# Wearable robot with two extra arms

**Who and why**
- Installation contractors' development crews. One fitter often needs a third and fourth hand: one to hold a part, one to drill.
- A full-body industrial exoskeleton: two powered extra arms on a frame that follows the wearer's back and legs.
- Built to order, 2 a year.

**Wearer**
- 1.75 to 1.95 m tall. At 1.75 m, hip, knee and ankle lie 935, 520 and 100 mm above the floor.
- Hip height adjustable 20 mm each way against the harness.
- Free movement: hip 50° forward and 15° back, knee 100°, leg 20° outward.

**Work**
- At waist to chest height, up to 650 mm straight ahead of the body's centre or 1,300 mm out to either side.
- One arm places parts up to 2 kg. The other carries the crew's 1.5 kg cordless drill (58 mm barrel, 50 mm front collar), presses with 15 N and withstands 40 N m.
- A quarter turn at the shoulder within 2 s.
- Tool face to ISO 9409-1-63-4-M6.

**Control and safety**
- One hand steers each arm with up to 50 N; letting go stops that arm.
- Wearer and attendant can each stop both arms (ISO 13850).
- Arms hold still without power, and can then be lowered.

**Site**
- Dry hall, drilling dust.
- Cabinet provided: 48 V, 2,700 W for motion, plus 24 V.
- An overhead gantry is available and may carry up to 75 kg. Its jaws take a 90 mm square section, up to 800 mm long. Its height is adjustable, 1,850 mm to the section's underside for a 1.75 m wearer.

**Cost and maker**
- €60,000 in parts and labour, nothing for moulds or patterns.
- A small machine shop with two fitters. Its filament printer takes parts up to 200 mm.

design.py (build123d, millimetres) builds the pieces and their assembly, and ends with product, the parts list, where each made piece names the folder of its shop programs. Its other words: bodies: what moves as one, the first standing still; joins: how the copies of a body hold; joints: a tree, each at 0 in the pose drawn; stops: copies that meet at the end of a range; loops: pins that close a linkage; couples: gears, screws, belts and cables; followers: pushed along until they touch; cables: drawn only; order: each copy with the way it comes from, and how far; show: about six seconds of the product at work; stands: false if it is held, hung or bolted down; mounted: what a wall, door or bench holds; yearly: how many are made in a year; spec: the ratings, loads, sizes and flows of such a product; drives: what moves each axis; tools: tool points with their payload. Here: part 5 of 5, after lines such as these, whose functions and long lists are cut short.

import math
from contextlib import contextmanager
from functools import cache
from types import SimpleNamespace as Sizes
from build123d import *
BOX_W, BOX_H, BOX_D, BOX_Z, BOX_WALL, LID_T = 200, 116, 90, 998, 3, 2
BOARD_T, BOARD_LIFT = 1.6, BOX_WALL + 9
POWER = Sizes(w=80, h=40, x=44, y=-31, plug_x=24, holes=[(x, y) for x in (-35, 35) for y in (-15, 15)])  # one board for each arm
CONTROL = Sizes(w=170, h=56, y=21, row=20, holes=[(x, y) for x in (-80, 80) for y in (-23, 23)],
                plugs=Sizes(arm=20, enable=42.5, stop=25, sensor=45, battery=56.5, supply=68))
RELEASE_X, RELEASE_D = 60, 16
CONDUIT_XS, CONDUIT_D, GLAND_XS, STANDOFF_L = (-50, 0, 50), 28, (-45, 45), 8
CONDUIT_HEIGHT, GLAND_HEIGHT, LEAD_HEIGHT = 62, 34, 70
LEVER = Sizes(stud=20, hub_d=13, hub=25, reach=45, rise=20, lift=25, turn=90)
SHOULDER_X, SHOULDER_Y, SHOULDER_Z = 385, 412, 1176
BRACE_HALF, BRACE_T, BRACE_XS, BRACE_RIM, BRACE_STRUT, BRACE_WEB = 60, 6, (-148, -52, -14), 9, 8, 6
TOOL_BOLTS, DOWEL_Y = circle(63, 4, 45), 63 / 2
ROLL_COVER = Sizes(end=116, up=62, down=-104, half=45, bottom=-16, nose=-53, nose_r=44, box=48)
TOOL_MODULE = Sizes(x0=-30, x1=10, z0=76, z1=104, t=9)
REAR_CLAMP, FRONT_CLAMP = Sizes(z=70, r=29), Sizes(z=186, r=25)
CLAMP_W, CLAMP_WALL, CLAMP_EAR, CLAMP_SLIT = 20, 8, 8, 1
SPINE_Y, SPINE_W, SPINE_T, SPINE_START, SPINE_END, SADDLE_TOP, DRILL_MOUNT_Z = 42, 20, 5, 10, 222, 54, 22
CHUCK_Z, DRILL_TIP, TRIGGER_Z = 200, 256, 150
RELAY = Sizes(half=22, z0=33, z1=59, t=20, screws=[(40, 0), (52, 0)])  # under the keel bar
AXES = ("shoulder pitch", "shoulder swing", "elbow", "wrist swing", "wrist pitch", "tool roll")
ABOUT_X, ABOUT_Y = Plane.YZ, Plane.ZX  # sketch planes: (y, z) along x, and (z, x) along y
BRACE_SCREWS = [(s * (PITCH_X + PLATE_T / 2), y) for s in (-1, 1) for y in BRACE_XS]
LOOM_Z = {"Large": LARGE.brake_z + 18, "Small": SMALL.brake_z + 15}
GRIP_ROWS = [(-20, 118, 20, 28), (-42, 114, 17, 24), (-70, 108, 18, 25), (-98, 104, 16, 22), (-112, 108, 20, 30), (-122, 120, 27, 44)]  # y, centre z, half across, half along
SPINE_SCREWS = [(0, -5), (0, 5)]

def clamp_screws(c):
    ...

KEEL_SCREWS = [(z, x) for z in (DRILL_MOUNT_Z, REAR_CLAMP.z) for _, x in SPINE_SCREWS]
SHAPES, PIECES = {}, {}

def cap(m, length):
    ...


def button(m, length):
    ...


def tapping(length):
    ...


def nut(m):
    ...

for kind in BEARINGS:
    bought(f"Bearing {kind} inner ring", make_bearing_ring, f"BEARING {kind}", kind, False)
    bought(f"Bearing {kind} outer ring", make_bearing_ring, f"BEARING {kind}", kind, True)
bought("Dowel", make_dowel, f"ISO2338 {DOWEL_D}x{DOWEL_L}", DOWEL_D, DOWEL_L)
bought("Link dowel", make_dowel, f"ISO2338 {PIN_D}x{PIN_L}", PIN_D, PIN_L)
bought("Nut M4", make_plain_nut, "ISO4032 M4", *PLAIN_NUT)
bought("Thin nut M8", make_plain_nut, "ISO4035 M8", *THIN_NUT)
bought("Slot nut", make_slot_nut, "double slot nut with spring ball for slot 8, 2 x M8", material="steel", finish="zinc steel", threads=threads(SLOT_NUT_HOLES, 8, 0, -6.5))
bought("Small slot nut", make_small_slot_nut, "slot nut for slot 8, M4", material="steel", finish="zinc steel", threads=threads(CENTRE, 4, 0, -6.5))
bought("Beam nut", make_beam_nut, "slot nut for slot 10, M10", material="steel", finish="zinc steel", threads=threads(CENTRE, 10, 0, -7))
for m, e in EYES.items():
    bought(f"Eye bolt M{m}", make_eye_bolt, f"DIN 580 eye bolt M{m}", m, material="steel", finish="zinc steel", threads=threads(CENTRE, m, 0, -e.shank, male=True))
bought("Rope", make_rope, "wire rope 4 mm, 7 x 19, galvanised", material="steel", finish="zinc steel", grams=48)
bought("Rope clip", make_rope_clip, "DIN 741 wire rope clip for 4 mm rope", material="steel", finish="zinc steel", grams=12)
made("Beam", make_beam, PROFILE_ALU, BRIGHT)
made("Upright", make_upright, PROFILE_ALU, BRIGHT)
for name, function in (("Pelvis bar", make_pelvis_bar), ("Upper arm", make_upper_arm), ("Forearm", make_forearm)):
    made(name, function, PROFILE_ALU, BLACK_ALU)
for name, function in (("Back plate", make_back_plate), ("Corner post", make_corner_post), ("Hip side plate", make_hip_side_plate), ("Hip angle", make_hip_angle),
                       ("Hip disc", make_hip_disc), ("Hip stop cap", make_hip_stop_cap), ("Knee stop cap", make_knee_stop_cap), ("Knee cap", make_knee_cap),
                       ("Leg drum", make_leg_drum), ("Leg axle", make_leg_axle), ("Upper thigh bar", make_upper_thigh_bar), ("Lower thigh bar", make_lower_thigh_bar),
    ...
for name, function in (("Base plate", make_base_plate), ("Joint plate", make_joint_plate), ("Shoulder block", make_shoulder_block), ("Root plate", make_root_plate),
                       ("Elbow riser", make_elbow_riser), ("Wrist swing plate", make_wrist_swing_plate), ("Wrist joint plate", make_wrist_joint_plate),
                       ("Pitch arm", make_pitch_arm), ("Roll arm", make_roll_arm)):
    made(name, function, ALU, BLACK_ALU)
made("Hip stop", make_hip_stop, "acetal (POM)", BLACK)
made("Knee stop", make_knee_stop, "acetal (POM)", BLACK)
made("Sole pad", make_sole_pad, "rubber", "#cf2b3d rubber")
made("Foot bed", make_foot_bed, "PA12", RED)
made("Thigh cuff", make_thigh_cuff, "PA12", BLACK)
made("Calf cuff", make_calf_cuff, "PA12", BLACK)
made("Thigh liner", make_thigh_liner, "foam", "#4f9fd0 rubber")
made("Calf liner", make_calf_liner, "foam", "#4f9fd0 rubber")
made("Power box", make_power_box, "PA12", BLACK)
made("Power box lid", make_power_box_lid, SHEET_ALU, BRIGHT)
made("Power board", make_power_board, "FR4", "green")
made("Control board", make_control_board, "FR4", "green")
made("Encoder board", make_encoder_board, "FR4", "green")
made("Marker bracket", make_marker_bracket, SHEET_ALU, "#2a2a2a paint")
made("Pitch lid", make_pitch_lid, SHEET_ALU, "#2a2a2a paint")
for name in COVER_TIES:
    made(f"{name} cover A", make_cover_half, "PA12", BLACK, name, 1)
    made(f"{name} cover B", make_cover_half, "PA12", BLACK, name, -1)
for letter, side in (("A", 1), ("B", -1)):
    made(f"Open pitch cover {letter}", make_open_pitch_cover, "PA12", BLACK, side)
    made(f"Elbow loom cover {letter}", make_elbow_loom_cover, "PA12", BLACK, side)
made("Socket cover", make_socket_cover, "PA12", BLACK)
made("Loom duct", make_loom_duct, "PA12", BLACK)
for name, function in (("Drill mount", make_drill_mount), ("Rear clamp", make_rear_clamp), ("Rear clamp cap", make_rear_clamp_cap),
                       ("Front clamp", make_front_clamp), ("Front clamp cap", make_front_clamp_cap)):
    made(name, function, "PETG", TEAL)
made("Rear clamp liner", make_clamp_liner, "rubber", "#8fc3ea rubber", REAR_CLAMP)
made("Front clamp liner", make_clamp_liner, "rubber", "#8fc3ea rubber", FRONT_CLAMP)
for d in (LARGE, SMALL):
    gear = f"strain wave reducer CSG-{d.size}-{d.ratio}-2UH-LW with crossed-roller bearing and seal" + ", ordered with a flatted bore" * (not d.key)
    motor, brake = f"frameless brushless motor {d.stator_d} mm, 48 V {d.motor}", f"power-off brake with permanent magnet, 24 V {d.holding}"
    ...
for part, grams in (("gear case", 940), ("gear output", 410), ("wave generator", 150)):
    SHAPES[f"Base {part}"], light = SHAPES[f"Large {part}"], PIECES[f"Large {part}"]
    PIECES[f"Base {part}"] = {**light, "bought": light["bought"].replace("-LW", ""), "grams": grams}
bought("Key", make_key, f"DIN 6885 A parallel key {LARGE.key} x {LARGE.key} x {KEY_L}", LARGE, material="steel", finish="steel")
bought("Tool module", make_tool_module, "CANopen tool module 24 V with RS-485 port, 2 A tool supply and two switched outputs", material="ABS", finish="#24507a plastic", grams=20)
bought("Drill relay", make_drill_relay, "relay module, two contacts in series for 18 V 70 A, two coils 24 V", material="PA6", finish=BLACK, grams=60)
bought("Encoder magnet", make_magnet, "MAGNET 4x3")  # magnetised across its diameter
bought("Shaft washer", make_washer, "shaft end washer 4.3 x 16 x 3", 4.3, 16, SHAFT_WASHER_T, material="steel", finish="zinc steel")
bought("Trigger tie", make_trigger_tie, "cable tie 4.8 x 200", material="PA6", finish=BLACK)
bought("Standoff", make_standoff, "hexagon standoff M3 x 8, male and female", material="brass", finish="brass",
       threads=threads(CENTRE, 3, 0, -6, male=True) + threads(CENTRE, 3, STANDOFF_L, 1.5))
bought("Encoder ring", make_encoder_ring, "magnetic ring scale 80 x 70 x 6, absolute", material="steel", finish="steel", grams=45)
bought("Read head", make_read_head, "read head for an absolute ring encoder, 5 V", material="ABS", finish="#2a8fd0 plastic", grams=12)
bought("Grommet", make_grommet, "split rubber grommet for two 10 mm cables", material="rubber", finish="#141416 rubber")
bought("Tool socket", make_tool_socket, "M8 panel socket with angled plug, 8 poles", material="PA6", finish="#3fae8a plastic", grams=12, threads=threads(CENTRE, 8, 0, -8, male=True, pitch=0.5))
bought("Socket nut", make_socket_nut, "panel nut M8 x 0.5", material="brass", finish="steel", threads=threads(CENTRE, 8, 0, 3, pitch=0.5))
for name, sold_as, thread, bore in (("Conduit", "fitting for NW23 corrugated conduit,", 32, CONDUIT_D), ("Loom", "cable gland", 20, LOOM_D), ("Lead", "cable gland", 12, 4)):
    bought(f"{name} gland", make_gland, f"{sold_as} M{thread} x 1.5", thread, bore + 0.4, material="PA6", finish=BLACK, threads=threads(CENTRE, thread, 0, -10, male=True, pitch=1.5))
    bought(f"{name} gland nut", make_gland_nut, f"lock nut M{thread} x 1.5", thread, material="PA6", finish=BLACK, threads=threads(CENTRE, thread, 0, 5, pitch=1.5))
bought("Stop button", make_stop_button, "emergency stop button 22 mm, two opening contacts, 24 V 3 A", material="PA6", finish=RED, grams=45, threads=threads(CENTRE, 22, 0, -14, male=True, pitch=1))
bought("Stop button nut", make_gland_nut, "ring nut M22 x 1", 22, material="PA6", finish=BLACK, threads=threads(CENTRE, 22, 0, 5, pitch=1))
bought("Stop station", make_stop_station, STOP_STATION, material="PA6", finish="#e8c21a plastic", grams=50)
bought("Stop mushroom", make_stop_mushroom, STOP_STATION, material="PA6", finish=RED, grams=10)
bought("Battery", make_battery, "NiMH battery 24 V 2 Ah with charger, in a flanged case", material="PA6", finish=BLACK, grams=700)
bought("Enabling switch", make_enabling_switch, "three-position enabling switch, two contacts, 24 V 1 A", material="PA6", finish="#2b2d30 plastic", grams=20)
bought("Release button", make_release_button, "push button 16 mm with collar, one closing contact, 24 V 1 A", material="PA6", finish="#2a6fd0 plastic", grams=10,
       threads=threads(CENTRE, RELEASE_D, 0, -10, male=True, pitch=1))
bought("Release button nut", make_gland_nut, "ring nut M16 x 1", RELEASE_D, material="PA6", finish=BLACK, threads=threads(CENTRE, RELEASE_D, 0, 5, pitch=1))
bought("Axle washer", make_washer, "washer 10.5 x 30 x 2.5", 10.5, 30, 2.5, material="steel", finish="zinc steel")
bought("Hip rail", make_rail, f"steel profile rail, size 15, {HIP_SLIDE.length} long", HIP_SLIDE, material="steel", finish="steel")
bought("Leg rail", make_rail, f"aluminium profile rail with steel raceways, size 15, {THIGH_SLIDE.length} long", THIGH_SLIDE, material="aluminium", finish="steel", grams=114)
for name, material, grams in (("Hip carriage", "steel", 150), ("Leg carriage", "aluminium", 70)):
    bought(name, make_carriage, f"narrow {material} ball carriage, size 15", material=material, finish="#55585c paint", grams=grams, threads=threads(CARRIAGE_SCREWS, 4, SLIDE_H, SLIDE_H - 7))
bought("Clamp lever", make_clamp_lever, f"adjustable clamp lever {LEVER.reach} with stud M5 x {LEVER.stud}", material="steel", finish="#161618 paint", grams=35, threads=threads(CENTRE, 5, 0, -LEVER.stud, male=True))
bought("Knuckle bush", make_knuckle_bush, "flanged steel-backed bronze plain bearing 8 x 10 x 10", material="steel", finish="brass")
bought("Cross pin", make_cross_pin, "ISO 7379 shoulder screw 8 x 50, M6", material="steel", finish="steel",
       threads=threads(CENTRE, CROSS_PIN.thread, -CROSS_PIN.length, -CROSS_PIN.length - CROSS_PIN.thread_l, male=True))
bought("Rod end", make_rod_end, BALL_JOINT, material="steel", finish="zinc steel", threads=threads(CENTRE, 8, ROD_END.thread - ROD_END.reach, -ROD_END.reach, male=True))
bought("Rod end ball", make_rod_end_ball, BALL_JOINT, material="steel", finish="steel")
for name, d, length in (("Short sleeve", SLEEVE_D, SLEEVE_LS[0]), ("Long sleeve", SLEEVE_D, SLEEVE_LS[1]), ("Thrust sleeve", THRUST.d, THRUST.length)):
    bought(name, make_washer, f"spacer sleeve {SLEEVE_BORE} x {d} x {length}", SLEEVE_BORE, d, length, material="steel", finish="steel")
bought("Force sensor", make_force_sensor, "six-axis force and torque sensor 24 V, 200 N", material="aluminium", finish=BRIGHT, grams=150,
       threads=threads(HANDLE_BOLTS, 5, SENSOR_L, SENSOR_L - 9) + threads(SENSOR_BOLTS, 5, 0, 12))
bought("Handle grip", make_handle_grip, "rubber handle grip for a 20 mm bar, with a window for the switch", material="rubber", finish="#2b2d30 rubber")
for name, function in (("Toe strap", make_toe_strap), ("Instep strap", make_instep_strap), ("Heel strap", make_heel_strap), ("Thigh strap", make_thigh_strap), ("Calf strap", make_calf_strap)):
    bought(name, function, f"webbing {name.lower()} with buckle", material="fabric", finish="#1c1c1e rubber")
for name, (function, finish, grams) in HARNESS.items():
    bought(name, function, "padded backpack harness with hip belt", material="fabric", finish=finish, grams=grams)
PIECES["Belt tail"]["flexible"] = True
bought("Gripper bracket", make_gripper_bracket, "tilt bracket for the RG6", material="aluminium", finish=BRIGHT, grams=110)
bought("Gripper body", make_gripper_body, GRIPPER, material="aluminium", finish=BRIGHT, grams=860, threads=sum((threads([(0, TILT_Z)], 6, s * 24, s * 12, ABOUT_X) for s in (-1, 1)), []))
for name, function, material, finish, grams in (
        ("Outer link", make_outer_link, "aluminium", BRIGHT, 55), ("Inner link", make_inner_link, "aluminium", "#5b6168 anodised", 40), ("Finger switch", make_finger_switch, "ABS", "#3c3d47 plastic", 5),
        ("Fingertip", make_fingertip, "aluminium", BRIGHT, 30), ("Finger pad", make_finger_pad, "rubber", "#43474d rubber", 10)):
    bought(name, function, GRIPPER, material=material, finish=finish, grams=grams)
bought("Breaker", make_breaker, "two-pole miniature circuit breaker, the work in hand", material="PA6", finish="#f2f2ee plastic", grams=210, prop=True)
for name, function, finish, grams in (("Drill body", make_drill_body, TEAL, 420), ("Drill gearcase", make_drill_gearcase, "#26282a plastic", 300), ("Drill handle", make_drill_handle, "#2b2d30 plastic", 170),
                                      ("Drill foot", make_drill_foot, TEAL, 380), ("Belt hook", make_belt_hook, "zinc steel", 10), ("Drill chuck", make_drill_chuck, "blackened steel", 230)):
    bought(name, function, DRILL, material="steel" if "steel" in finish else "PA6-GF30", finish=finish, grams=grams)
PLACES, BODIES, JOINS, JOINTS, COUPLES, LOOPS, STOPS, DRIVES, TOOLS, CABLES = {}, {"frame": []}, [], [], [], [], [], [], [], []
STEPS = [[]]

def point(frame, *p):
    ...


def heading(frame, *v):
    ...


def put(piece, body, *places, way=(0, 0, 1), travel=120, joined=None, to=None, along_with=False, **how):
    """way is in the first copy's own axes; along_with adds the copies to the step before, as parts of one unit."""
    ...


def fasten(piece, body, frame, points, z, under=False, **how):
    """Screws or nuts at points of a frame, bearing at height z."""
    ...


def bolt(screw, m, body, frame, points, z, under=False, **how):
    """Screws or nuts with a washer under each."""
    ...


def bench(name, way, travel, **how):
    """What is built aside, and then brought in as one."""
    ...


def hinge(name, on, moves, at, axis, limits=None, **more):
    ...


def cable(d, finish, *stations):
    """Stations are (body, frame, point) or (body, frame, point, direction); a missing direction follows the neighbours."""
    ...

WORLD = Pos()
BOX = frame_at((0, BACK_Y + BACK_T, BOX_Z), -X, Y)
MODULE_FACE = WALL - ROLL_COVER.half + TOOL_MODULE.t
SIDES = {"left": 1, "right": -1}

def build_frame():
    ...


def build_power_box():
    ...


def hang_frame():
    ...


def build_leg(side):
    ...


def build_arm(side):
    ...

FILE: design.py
def build_drill(tool, hand, at, a6):
    def screw_spine(z):
        fasten(cap(4, 12), tool, at * Pos(0, 0, z) * Location(ABOUT_Y), SPINE_SCREWS, SADDLE_TOP)

    def lined(name, liner, place, way, travel):
        with bench(name.lower(), heading(place, *way), travel):
            half = put(name, tool, place)
            put(liner, tool, place, way=(0, -1, 0), joined="glue", to=half)

    put("Drill mount", tool, at * Pos(0, 0, DRILL_MOUNT_Z))
    bolt(cap(6, 20), 6, tool, at, TOOL_BOLTS, 10)
    put("Spine bar", tool, at * Pos(0, SPINE_Y, 0))
    screw_spine(DRILL_MOUNT_Z)
    clamps = (("Rear clamp", REAR_CLAMP), ("Front clamp", FRONT_CLAMP))
    for name, c in clamps:
        lined(name, f"{name} liner", at * Pos(0, 0, c.z), (0, 0, 1), 180)
        screw_spine(c.z)
    put("Drill body", tool, at, way=(0, -1, 0))
    gearcase, handle, *_ = (put(name, tool, at, along_with=True) for name in ("Drill gearcase", "Drill handle", "Drill foot", "Belt hook"))
    chuck = put("Drill chuck", "chuck", at, along_with=True)
    put("Trigger tie", tool, at, joined="tie", to=handle, in_place="tied")
    for name, c in clamps:
        lined(f"{name} cap", f"{name} liner", at * Pos(0, 0, c.z) * Rot(0, 0, 180), (0, 1, 0), 45)
        ears, reach = at * Pos(0, 0, c.z) * Location(ABOUT_Y), CLAMP_SLIT / 2 + CLAMP_EAR
        bolt(cap(5, 25), 5, tool, ears, clamp_screws(c), reach)
        bolt(nut(5), 5, tool, ears, clamp_screws(c), -reach, under=True, travel=15)
    keel = at * Rot(0, 0, 180) * Pos(0, SPINE_Y, 0)
    put("Keel bar", tool, keel, way=(0, 1, 0), travel=20)
    fasten(tapping(13), tool, keel * Location(ABOUT_Y), KEEL_SCREWS, SPINE_T, travel=20)
    put("Drill relay", tool, keel, way=(0, 1, 0), travel=30)
    fasten(cap(3, 25), tool, keel * Location(ABOUT_Y), RELAY.screws, SPINE_T + RELAY.t, travel=30)
    hinge("drill", tool, "chuck", point(at, 0, 0, CHUCK_Z), heading(at, 0, 0, 1))
    DRIVES.append({"joint": "drill", "by": [gearcase, chuck], "rated": 23, "peak": 40, "speed": 3000, "brake": False})  # in first gear; the second is left out
    TOOLS.append({"on": chuck, "at": list(point(at, 0, 0, DRILL_TIP)), "payload_kg": 1.5})
    # The tool module works the relay's coils; the lead's slack for the roll lies behind the hand
    relay_y, relay_z = -SPINE_Y - SPINE_T - RELAY.t, (RELAY.z0 + RELAY.z1) / 2
    cable(4, "black rubber", (hand, a6, (TOOL_MODULE.x0 + 6, MODULE_FACE, TOOL_MODULE.z1 - 6), (0, 1, 0)), (hand, a6, (-44, -16, 98), (-1, 0.2, 0)), (hand, a6, (-74, -11, 96)),
          *[(hand, a6, (ROLL_COVER.down + x, -9, LOOM_Z["Small"]), (-1, 0, 0)) for x in (4, -5)], (hand, a6, (ROLL_COVER.down - 23, -9, 102), (0, 0, 1)),
          (hand, a6, (-50, 6, 182)), (hand, a6, (10, 44, 166)), (hand, a6, (24, 54, 20)),
          (tool, at, (0, -72, -6)), (tool, at, (14, relay_y + RELAY.t / 2, RELAY.z0), (0, 0, 1)))
    for x in (-14, 14):  # the battery's plus lead, 6 mm2, out to the relay and back; the trigger is held down
        cable(4.5, "black rubber", (tool, at, (x, relay_y, relay_z), (0, -1, 0)), (tool, at, (x, GRIP_ROWS[-1][0] - 14, 72), (0, 0, 1)))


def brace_bases():
    for s in (1, -1):
        at = Pos(0, SHOULDER_Y, SHOULDER_Z + s * BRACE_HALF) * Rot(0, 90 - 90 * s, 0)
        put("Brace plate", "frame", at, way=(0, 1, 0), travel=260)
        fasten(button(6, 16), "frame", at, BRACE_SCREWS, BRACE_T, travel=30)


def lay_tether():
    f, board, up, down = "frame", BOARD_LIFT + BOARD_T, (0, 0, 1), (0, 0, -1)
    mouth, gland, top_row, low_row = 10 - BOX_H / 2, BOX_H / 2 - 14, CONTROL.y + CONTROL.row, CONTROL.y - CONTROL.row

    def wire(d, colour, start, way, end, arrives=down):
        cable(d, f"{colour} rubber", (f, BOX, start, way), (f, BOX, end, arrives))

    for k, x in enumerate(CONDUIT_XS):
        r, apart = CONDUIT_D / 2 + 1, 34 * (k - 1)
        cable(CONDUIT_D, "#44545c rubber", (f, BOX, (x, mouth, CONDUIT_HEIGHT), (0, -1, 0)), (f, BOX, (x, -BOX_H / 2 - 60, CONDUIT_HEIGHT), (0, -1, 0)),
              (f, WORLD, (-60 - apart, 270, 330)), (f, WORLD, (-150 - apart, 470, r), (-0.3, 1, 0)), (f, WORLD, (-110 - 0.7 * apart, 760 + 0.7 * apart, r), (1, 1, 0)),
              (f, WORLD, (240, 850 + apart, r), (1, -0.1, 0)), (f, WORLD, (780 + 0.3 * apart, 680 + apart, r), (1, -0.4, 0)))
    wire(7, "grey", (4, mouth, CONDUIT_HEIGHT - 4), (0, 1, -0.4), (0, low_row, board))
    wire(6, "black", (-4, mouth, CONDUIT_HEIGHT), (0, 1, 0), (-CONTROL.plugs.supply, low_row, board))
    wire(4, "yellow", (0, 0, BOX_D + LID_T - 38), down, (-CONTROL.plugs.stop, low_row, board))
    for s in (-1, 1):
        loom = s * GLAND_XS[1]
        for pole, colour in ((-1, "red"), (1, "black")):
            y = POWER.y - s * pole * 3.6
            wire(4.5, colour, (s * CONDUIT_XS[-1] + 3 * pole, mouth, CONDUIT_HEIGHT), (0, 1, 0), (s * (POWER.x + POWER.plug_x), y, board))
            wire(3.7, colour, (s * (POWER.x - POWER.plug_x), y, board), up, (loom + 2 * pole, gland, GLAND_HEIGHT + 1), (0, 1, 0))
        wire(4, "black", (s * CONTROL.plugs.supply, top_row, board), up, (loom, gland, GLAND_HEIGHT - 3), (0, 1, 0))
        wire(3, "grey", (s * CONTROL.plugs.arm, top_row, board), up, (loom, gland, GLAND_HEIGHT + 3), (0, 1, 0))
        wire(3, "blue", (s * RELEASE_X, 0, BOX_D + LID_T - 24), down, (2 * s, top_row, board))


build_frame()
for side in SIDES:
    build_leg(side)
hang_frame()
build_power_box()
for side in SIDES:
    build_arm(side)
brace_bases()
lay_tether()


def copies(name):
    shape = SHAPES[name]()
    return [place * shape for place in PLACES[name]]


def both(*angles):
    """The same move for both arms."""
    return {f"{side} {axis}": angle for side in SIDES for axis, angle in zip(AXES, angles)}


if __name__ == "__main__":
    assembly = Compound(children=[
        *copies("Pelvis bar"),  # Pelvis bar
        *copies("Small slot nut"),  # Small slot nut
        *copies("Stop station"),  # Stop station
        *copies("Stop mushroom"),  # Stop mushroom
        *copies("Washer M4"),  # Washer M4
        *copies("Button screw M4x16"),  # Button screw M4x16
        *copies("Battery"),  # Battery
        *copies("Upright"),  # Upright
        *copies("Slot nut"),  # Slot nut
        *copies("Washer M8"),  # Washer M8
        *copies("Screw M8x60"),  # Screw M8x60
        *copies("Back plate"),  # Back plate
        *copies("Button screw M8x16"),  # Button screw M8x16
        *copies("Back pad"),  # Back pad
        *copies("Left shoulder pad"),  # Left shoulder pad
        *copies("Right shoulder pad"),  # Right shoulder pad
        *copies("Left shoulder strap"),  # Left shoulder strap
        *copies("Right shoulder strap"),  # Right shoulder strap
        *copies("Left load lifter"),  # Left load lifter
        *copies("Right load lifter"),  # Right load lifter
        *copies("Left side strap"),  # Left side strap
        *copies("Right side strap"),  # Right side strap
        *copies("Left hip pad"),  # Left hip pad
        *copies("Right hip pad"),  # Right hip pad
        *copies("Waist belt"),  # Waist belt
        *copies("Belt tail"),  # Belt tail
        *copies("Chest strap"),  # Chest strap
        *copies("Stay"),  # Stay
        *copies("Button screw M6x16"),  # Button screw M6x16
        *copies("Corner post"),  # Corner post
        *copies("Button screw M8x20"),  # Button screw M8x20
        *copies("Hip rail"),  # Hip rail
        *copies("Screw M4x14"),  # Screw M4x14
        *copies("Hip carriage"),  # Hip carriage
        *copies("End block"),  # End block
        *copies("Screw M4x22"),  # Screw M4x22
        *copies("Rail clamp"),  # Rail clamp
        *copies("Clamp lever"),  # Clamp lever
        *copies("Carriage bracket"),  # Carriage bracket
        *copies("Knuckle bush"),  # Knuckle bush
        *copies("Screw M4x12"),  # Screw M4x12
        *copies("Button screw M4x12"),  # Button screw M4x12
        *copies("Hip fork"),  # Hip fork
        *copies("Thrust sleeve"),  # Thrust sleeve
        *copies("Cross pin"),  # Cross pin
        *copies("Washer M6"),  # Washer M6
        *copies("Lock nut M6"),  # Lock nut M6
        *copies("Leg drum"),  # Leg drum
        *copies("Bearing 6005 outer ring"),  # Bearing 6005 outer ring
        *copies("Bearing 6005 inner ring"),  # Bearing 6005 inner ring
        *copies("Bearing spacer"),  # Bearing spacer
        *copies("Hip disc"),  # Hip disc
        *copies("Hip stop"),  # Hip stop
        *copies("Hip stop cap"),  # Hip stop cap
        *copies("Screw M5x20"),  # Screw M5x20
        *copies("Upper thigh bar"),  # Upper thigh bar
        *copies("Leg axle"),  # Leg axle
        *copies("Axle washer"),  # Axle washer
        *copies("Button screw M10x20"),  # Button screw M10x20
        *copies("Hip ring"),  # Hip ring
        *copies("Hip side plate"),  # Hip side plate
        *copies("Screw M5x55"),  # Screw M5x55
        *copies("Leg rail"),  # Leg rail
        *copies("Screw M4x20"),  # Screw M4x20
        *copies("Leg carriage"),  # Leg carriage
        *copies("Screw M4x30"),  # Screw M4x30
        *copies("Lock nut M4"),  # Lock nut M4
        *copies("Screw M5x16"),  # Screw M5x16
        *copies("Lower thigh bar"),  # Lower thigh bar
        *copies("Knee stop"),  # Knee stop
        *copies("Knee stop cap"),  # Knee stop cap
        *copies("Upper shank bar"),  # Upper shank bar
        *copies("Knee cap"),  # Knee cap
        *copies("Button screw M5x50"),  # Button screw M5x50
        *copies("Lower shank bar"),  # Lower shank bar
        *copies("Ankle clevis"),  # Ankle clevis
        *copies("Button screw M6x20"),  # Button screw M6x20
        *copies("Foot plate"),  # Foot plate
        *copies("Foot post"),  # Foot post
        *copies("Button screw M5x16"),  # Button screw M5x16
        *copies("Sole pad"),  # Sole pad
        *copies("Foot bed"),  # Foot bed
        *copies("Toe strap"),  # Toe strap
        *copies("Nut M4"),  # Nut M4
        *copies("Button screw M4x8"),  # Button screw M4x8
        *copies("Instep strap"),  # Instep strap
        *copies("Heel strap"),  # Heel strap
        *copies("Rod end"),  # Rod end
        *copies("Rod end ball"),  # Rod end ball
        *copies("Thin nut M8"),  # Thin nut M8
        *copies("Short sleeve"),  # Short sleeve
        *copies("Long sleeve"),  # Long sleeve
        *copies("Thigh cuff"),  # Thigh cuff
        *copies("Washer M5"),  # Washer M5
        *copies("Button screw M5x12"),  # Button screw M5x12
        *copies("Thigh strap"),  # Thigh strap
        *copies("Tapping screw 9"),  # Tapping screw 9
        *copies("Thigh liner"),  # Thigh liner
        *copies("Calf cuff"),  # Calf cuff
        *copies("Calf strap"),  # Calf strap
        *copies("Calf liner"),  # Calf liner
        *copies("Hip angle"),  # Hip angle
        *copies("Screw M5x12"),  # Screw M5x12
        *copies("Screw M6x8"),  # Screw M6x8
        *copies("Handle mount"),  # Handle mount
        *copies("Force sensor"),  # Force sensor
        *copies("Handle flange"),  # Handle flange

        *copies("Handle stem"),  # Handle stem
        *copies("Handle grip"),  # Handle grip
        *copies("Enabling switch"),  # Enabling switch
        *copies("Button screw M3x6"),  # Button screw M3x6
        *copies("Screw M6x20"),  # Screw M6x20
        *copies("Eye bolt M8"),  # Eye bolt M8
        *copies("Beam"),  # Beam
        *copies("Beam nut"),  # Beam nut
        *copies("Washer M10"),  # Washer M10
        *copies("Eye bolt M10"),  # Eye bolt M10
        *copies("Rope"),  # Rope
        *copies("Rope clip"),  # Rope clip
        *copies("Power box"),  # Power box
        *copies("Button screw M5x10"),  # Button screw M5x10
        *copies("Power board"),  # Power board
        *copies("Control board"),  # Control board
        *copies("Conduit gland"),  # Conduit gland
        *copies("Conduit gland nut"),  # Conduit gland nut
        *copies("Loom gland"),  # Loom gland
        *copies("Loom gland nut"),  # Loom gland nut
        *copies("Lead gland"),  # Lead gland
        *copies("Lead gland nut"),  # Lead gland nut
        *copies("Power box lid"),  # Power box lid
        *copies("Stop button"),  # Stop button
        *copies("Stop button nut"),  # Stop button nut
        *copies("Release button"),  # Release button
        *copies("Release button nut"),  # Release button nut
        *copies("Tapping screw 13"),  # Tapping screw 13
        *copies("Base plate"),  # Base plate
        *copies("Base gear case"),  # Base gear case
        *copies("Base gear output"),  # Base gear output
        *copies("Large O-ring"),  # Large O-ring
        *copies("Large motor housing"),  # Large motor housing
        *copies("Large stator"),  # Large stator
        *copies("Bearing 6903 outer ring"),  # Bearing 6903 outer ring
        *copies("Bearing 6903 inner ring"),  # Bearing 6903 inner ring
        *copies("Large rotor shaft"),  # Large rotor shaft
        *copies("Large rotor"),  # Large rotor
        *copies("Encoder magnet"),  # Encoder magnet
        *copies("Large shaft seal"),  # Large shaft seal
        *copies("Key"),  # Key
        *copies("Base wave generator"),  # Base wave generator
        *copies("Shaft washer"),  # Shaft washer
        *copies("Screw M5x25"),  # Screw M5x25
        *copies("Large wave spring"),  # Large wave spring
        *copies("Large end shield"),  # Large end shield
        *copies("Large bearing O-ring"),  # Large bearing O-ring
        *copies("Screw M2.5x12"),  # Screw M2.5x12
        *copies("Large brake"),  # Large brake
        *copies("Large brake disc"),  # Large brake disc
        *copies("Screw M3x8"),  # Screw M3x8
        *copies("Large hub clip"),  # Large hub clip
        *copies("Standoff"),  # Standoff
        *copies("Encoder board"),  # Encoder board
        *copies("Large driver"),  # Large driver
        *copies("Base cover B"),  # Base cover B
        *copies("Grommet"),  # Grommet
        *copies("Base cover A"),  # Base cover A
        *copies("Button screw M4x10"),  # Button screw M4x10
        *copies("Shoulder block"),  # Shoulder block
        *copies("Screw M8x16"),  # Screw M8x16
        *copies("Link dowel"),  # Link dowel
        *copies("Joint plate"),  # Joint plate
        *copies("Screw M6x30"),  # Screw M6x30
        *copies("Large gear case"),  # Large gear case
        *copies("Large gear output"),  # Large gear output
        *copies("Large wave generator"),  # Large wave generator
        *copies("Output hub"),  # Output hub
        *copies("Encoder ring"),  # Encoder ring
        *copies("Read head"),  # Read head
        *copies("Upper arm"),  # Upper arm
        *copies("Root plate"),  # Root plate
        *copies("Button screw M8x25"),  # Button screw M8x25
        *copies("Button screw M6x22"),  # Button screw M6x22
        *copies("Shoulder cover B"),  # Shoulder cover B
        *copies("Shoulder cover A"),  # Shoulder cover A
        *copies("Elbow riser"),  # Elbow riser
        *copies("Screw M8x20"),  # Screw M8x20
        *copies("Forearm"),  # Forearm
        *copies("Elbow cover B"),  # Elbow cover B
        *copies("Elbow loom cover A"),  # Elbow loom cover A
        *copies("Loom duct"),  # Loom duct
        *copies("Wrist swing plate"),  # Wrist swing plate
        *copies("Small gear case"),  # Small gear case
        *copies("Small gear output"),  # Small gear output
        *copies("Small O-ring"),  # Small O-ring
        *copies("Small motor housing"),  # Small motor housing
        *copies("Small stator"),  # Small stator
        *copies("Bearing 6900 outer ring"),  # Bearing 6900 outer ring
        *copies("Bearing 6900 inner ring"),  # Bearing 6900 inner ring
        *copies("Small rotor shaft"),  # Small rotor shaft
        *copies("Small rotor"),  # Small rotor
        *copies("Small shaft seal"),  # Small shaft seal
        *copies("Small wave generator"),  # Small wave generator
        *copies("Small wave spring"),  # Small wave spring
        *copies("Small end shield"),  # Small end shield
        *copies("Small bearing O-ring"),  # Small bearing O-ring
        *copies("Small brake"),  # Small brake
        *copies("Small brake disc"),  # Small brake disc
        *copies("Small hub clip"),  # Small hub clip
        *copies("Small driver"),  # Small driver
        *copies("Wrist joint plate"),  # Wrist joint plate
        *copies("Pitch arm"),  # Pitch arm
        *copies("Roll arm"),  # Roll arm
        *copies("Tool flange"),  # Tool flange
        *copies("Dowel"),  # Dowel
        *copies("Socket cover"),  # Socket cover
        *copies("Tool module"),  # Tool module
        *copies("Tool socket"),  # Tool socket
        *copies("Socket nut"),  # Socket nut
        *copies("Roll cover A"),  # Roll cover A
        *copies("Pitch cover B"),  # Pitch cover B
        *copies("Pitch lid"),  # Pitch lid
        *copies("Tapping screw 6"),  # Tapping screw 6
        *copies("Open pitch cover A"),  # Open pitch cover A
        *copies("Swing cover B"),  # Swing cover B
        *copies("Swing cover A"),  # Swing cover A
        *copies("Marker bracket"),  # Marker bracket
        *copies("Gripper bracket"),  # Gripper bracket
        *copies("Screw M6x12"),  # Screw M6x12
        *copies("Gripper body"),  # Gripper body
        *copies("Inner link"),  # Inner link
        *copies("Outer link"),  # Outer link
        *copies("Finger switch"),  # Finger switch
        *copies("Fingertip"),  # Fingertip
        *copies("Finger pad"),  # Finger pad
        *copies("Breaker"),  # Breaker
        *copies("Elbow loom cover B"),  # Elbow loom cover B
        *copies("Elbow cover A"),  # Elbow cover A
        *copies("Roll cover B"),  # Roll cover B
        *copies("Open pitch cover B"),  # Open pitch cover B
        *copies("Pitch cover A"),  # Pitch cover A
        *copies("Drill mount"),  # Drill mount
        *copies("Spine bar"),  # Spine bar
        *copies("Rear clamp"),  # Rear clamp
        *copies("Rear clamp liner"),  # Rear clamp liner
        *copies("Front clamp"),  # Front clamp
        *copies("Front clamp liner"),  # Front clamp liner
        *copies("Drill body"),  # Drill body
        *copies("Drill gearcase"),  # Drill gearcase
        *copies("Drill handle"),  # Drill handle
        *copies("Drill foot"),  # Drill foot
        *copies("Belt hook"),  # Belt hook
        *copies("Drill chuck"),  # Drill chuck
        *copies("Trigger tie"),  # Trigger tie
        *copies("Rear clamp cap"),  # Rear clamp cap
        *copies("Lock nut M5"),  # Lock nut M5
        *copies("Front clamp cap"),  # Front clamp cap
        *copies("Keel bar"),  # Keel bar
        *copies("Drill relay"),  # Drill relay
        *copies("Screw M3x25"),  # Screw M3x25
        *copies("Brace plate"),  # Brace plate
    ])

product = {
    "name": "Wearable robot with two extra arms on a leg exoskeleton",
    "yearly": 2,
    "pieces": PIECES,
    "bodies": BODIES,
    "joins": JOINS,
    "joints": JOINTS,
    "stops": STOPS,
    "followers": [{"joint": "belt tail", "between": ["Belt tail-1", "Thigh cuff-2", "Thigh liner-2", "Thigh strap-3", "Thigh strap-4"], "toward": 1}],
    "loops": LOOPS,
    "couples": COUPLES,
    "drives": DRIVES,
    "tools": TOOLS,
    # The cabinet is not part of the machine
    # 48 V, 63 A, with a brake chopper, behind the cabinet's two contactors: an outer conduit for each arm (2 x 6 mm2), its power board, a 30 A fuse,
    #   the loom (2 x 4 mm2). All six motors of an arm at their rating take 26 A.
    # 24 V, 10 A, never switched by a stop: middle conduit (2 x 1.5 mm2), control board, a 5 A fuse for each arm (2 x 1 mm2 in the loom: drivers' logic,
    #   brakes, encoders, tool module, 4 A), and a 1 A fuse for the handle sensors and the release buttons.
    # CANopen: middle conduit, control board, the drivers and tool modules of both arms, the handle sensors.
    # Each driver (15 A for A1 to A3, 10 A for A4 to A6) feeds its motor by three orange leads (1.5 and 1 mm2), its 24 V brake by the red one,
    #   and its 5 V motor encoder, at A2 and A3 an output encoder too, by the grey ones. Each motor encoder counts turns on its own cell,
    #   so every axis knows its angle at switch-on; the controller holds the arms out of a zone round the wearer.
    # Stop: two channels run from the cabinet's safety relay through the wearer's button behind the right hip and the attendant's on the back, and return.
    #   The relay watches both for cross faults, has its reset at the cabinet, and works the contactors from the cabinet's own 24 V.
    #   Its two outputs pass through the two contacts of a handle's enabling switch to the two torque-off inputs of that arm's drivers.
    #   The wearer steers an arm by its handle; if he lets go or clenches it, the torque drops and the brakes close.
    # A release button on the box opens one arm's brakes for as long as it is held, without the 48 V; the shorted motors let the arm sink slowly.
    #   In a power cut the battery under the pelvis bar feeds that arm's 24 V meanwhile; a diode on the control board keeps it from feeding the cabinet.
    # Tools are ordered by voice or gesture through the wearer's headset and the cabinet. The left tool module gives the gripper 24 V, 0.6 A and RS-485;
    #   it keeps hold in a stop. The right one passes the two torque-off channels on to the coils of the relay in the lead of the drill's own 18 V battery.
    # The controller closes the right roll brake before it starts the drill, and opens the relay once the wrist swing drive has held over 31 N m for 0.5 s.
    "cables": CABLES,
    "order": STEPS[0],
    "show": [
        {"move": {**both(-14, 14, -22, -20, -14, 30), "left hip": -25, "left knee": 35, "left ankle.turn": -10, "left side step": 14}, "seconds": 1.3},
        {"move": {**both(-24, 34, -48, -30, -18, 60), "left hip": 0, "left knee": 0, "left ankle.turn": 0, "left side step": 0,
                  "right hip": -45, "right knee": 70, "right ankle.turn": -15, "right clamp lever": LEVER.turn}, "seconds": 1.3},
        {"move": {"drill": 1440, "right shoulder swing": 42, "right elbow": -60, "right wrist swing": -26, "left tool roll": 120,
                  "right hip height": 34, "right thigh length": -60, "right shank length": -60}, "seconds": 1.3},
        {"move": {"finger 1": 40, "drill": 2160, "right hip height": 0, "right thigh length": 0, "right shank length": 0}, "seconds": 0.9},
        {"move": {**both(0, 0, 0, 0, 0, 0), "finger 1": 0, "right hip": 0, "right knee": 0, "right ankle.turn": 0, "right clamp lever": 0}, "seconds": 1.6},
    ],
    "stands": False,
    "mounted": ["Beam-1"],
    "spec": {"grams": 60000, "volts": 48, "watts": 2700, "mates": [["Tool flange-1", "PCD 63"]]},
}
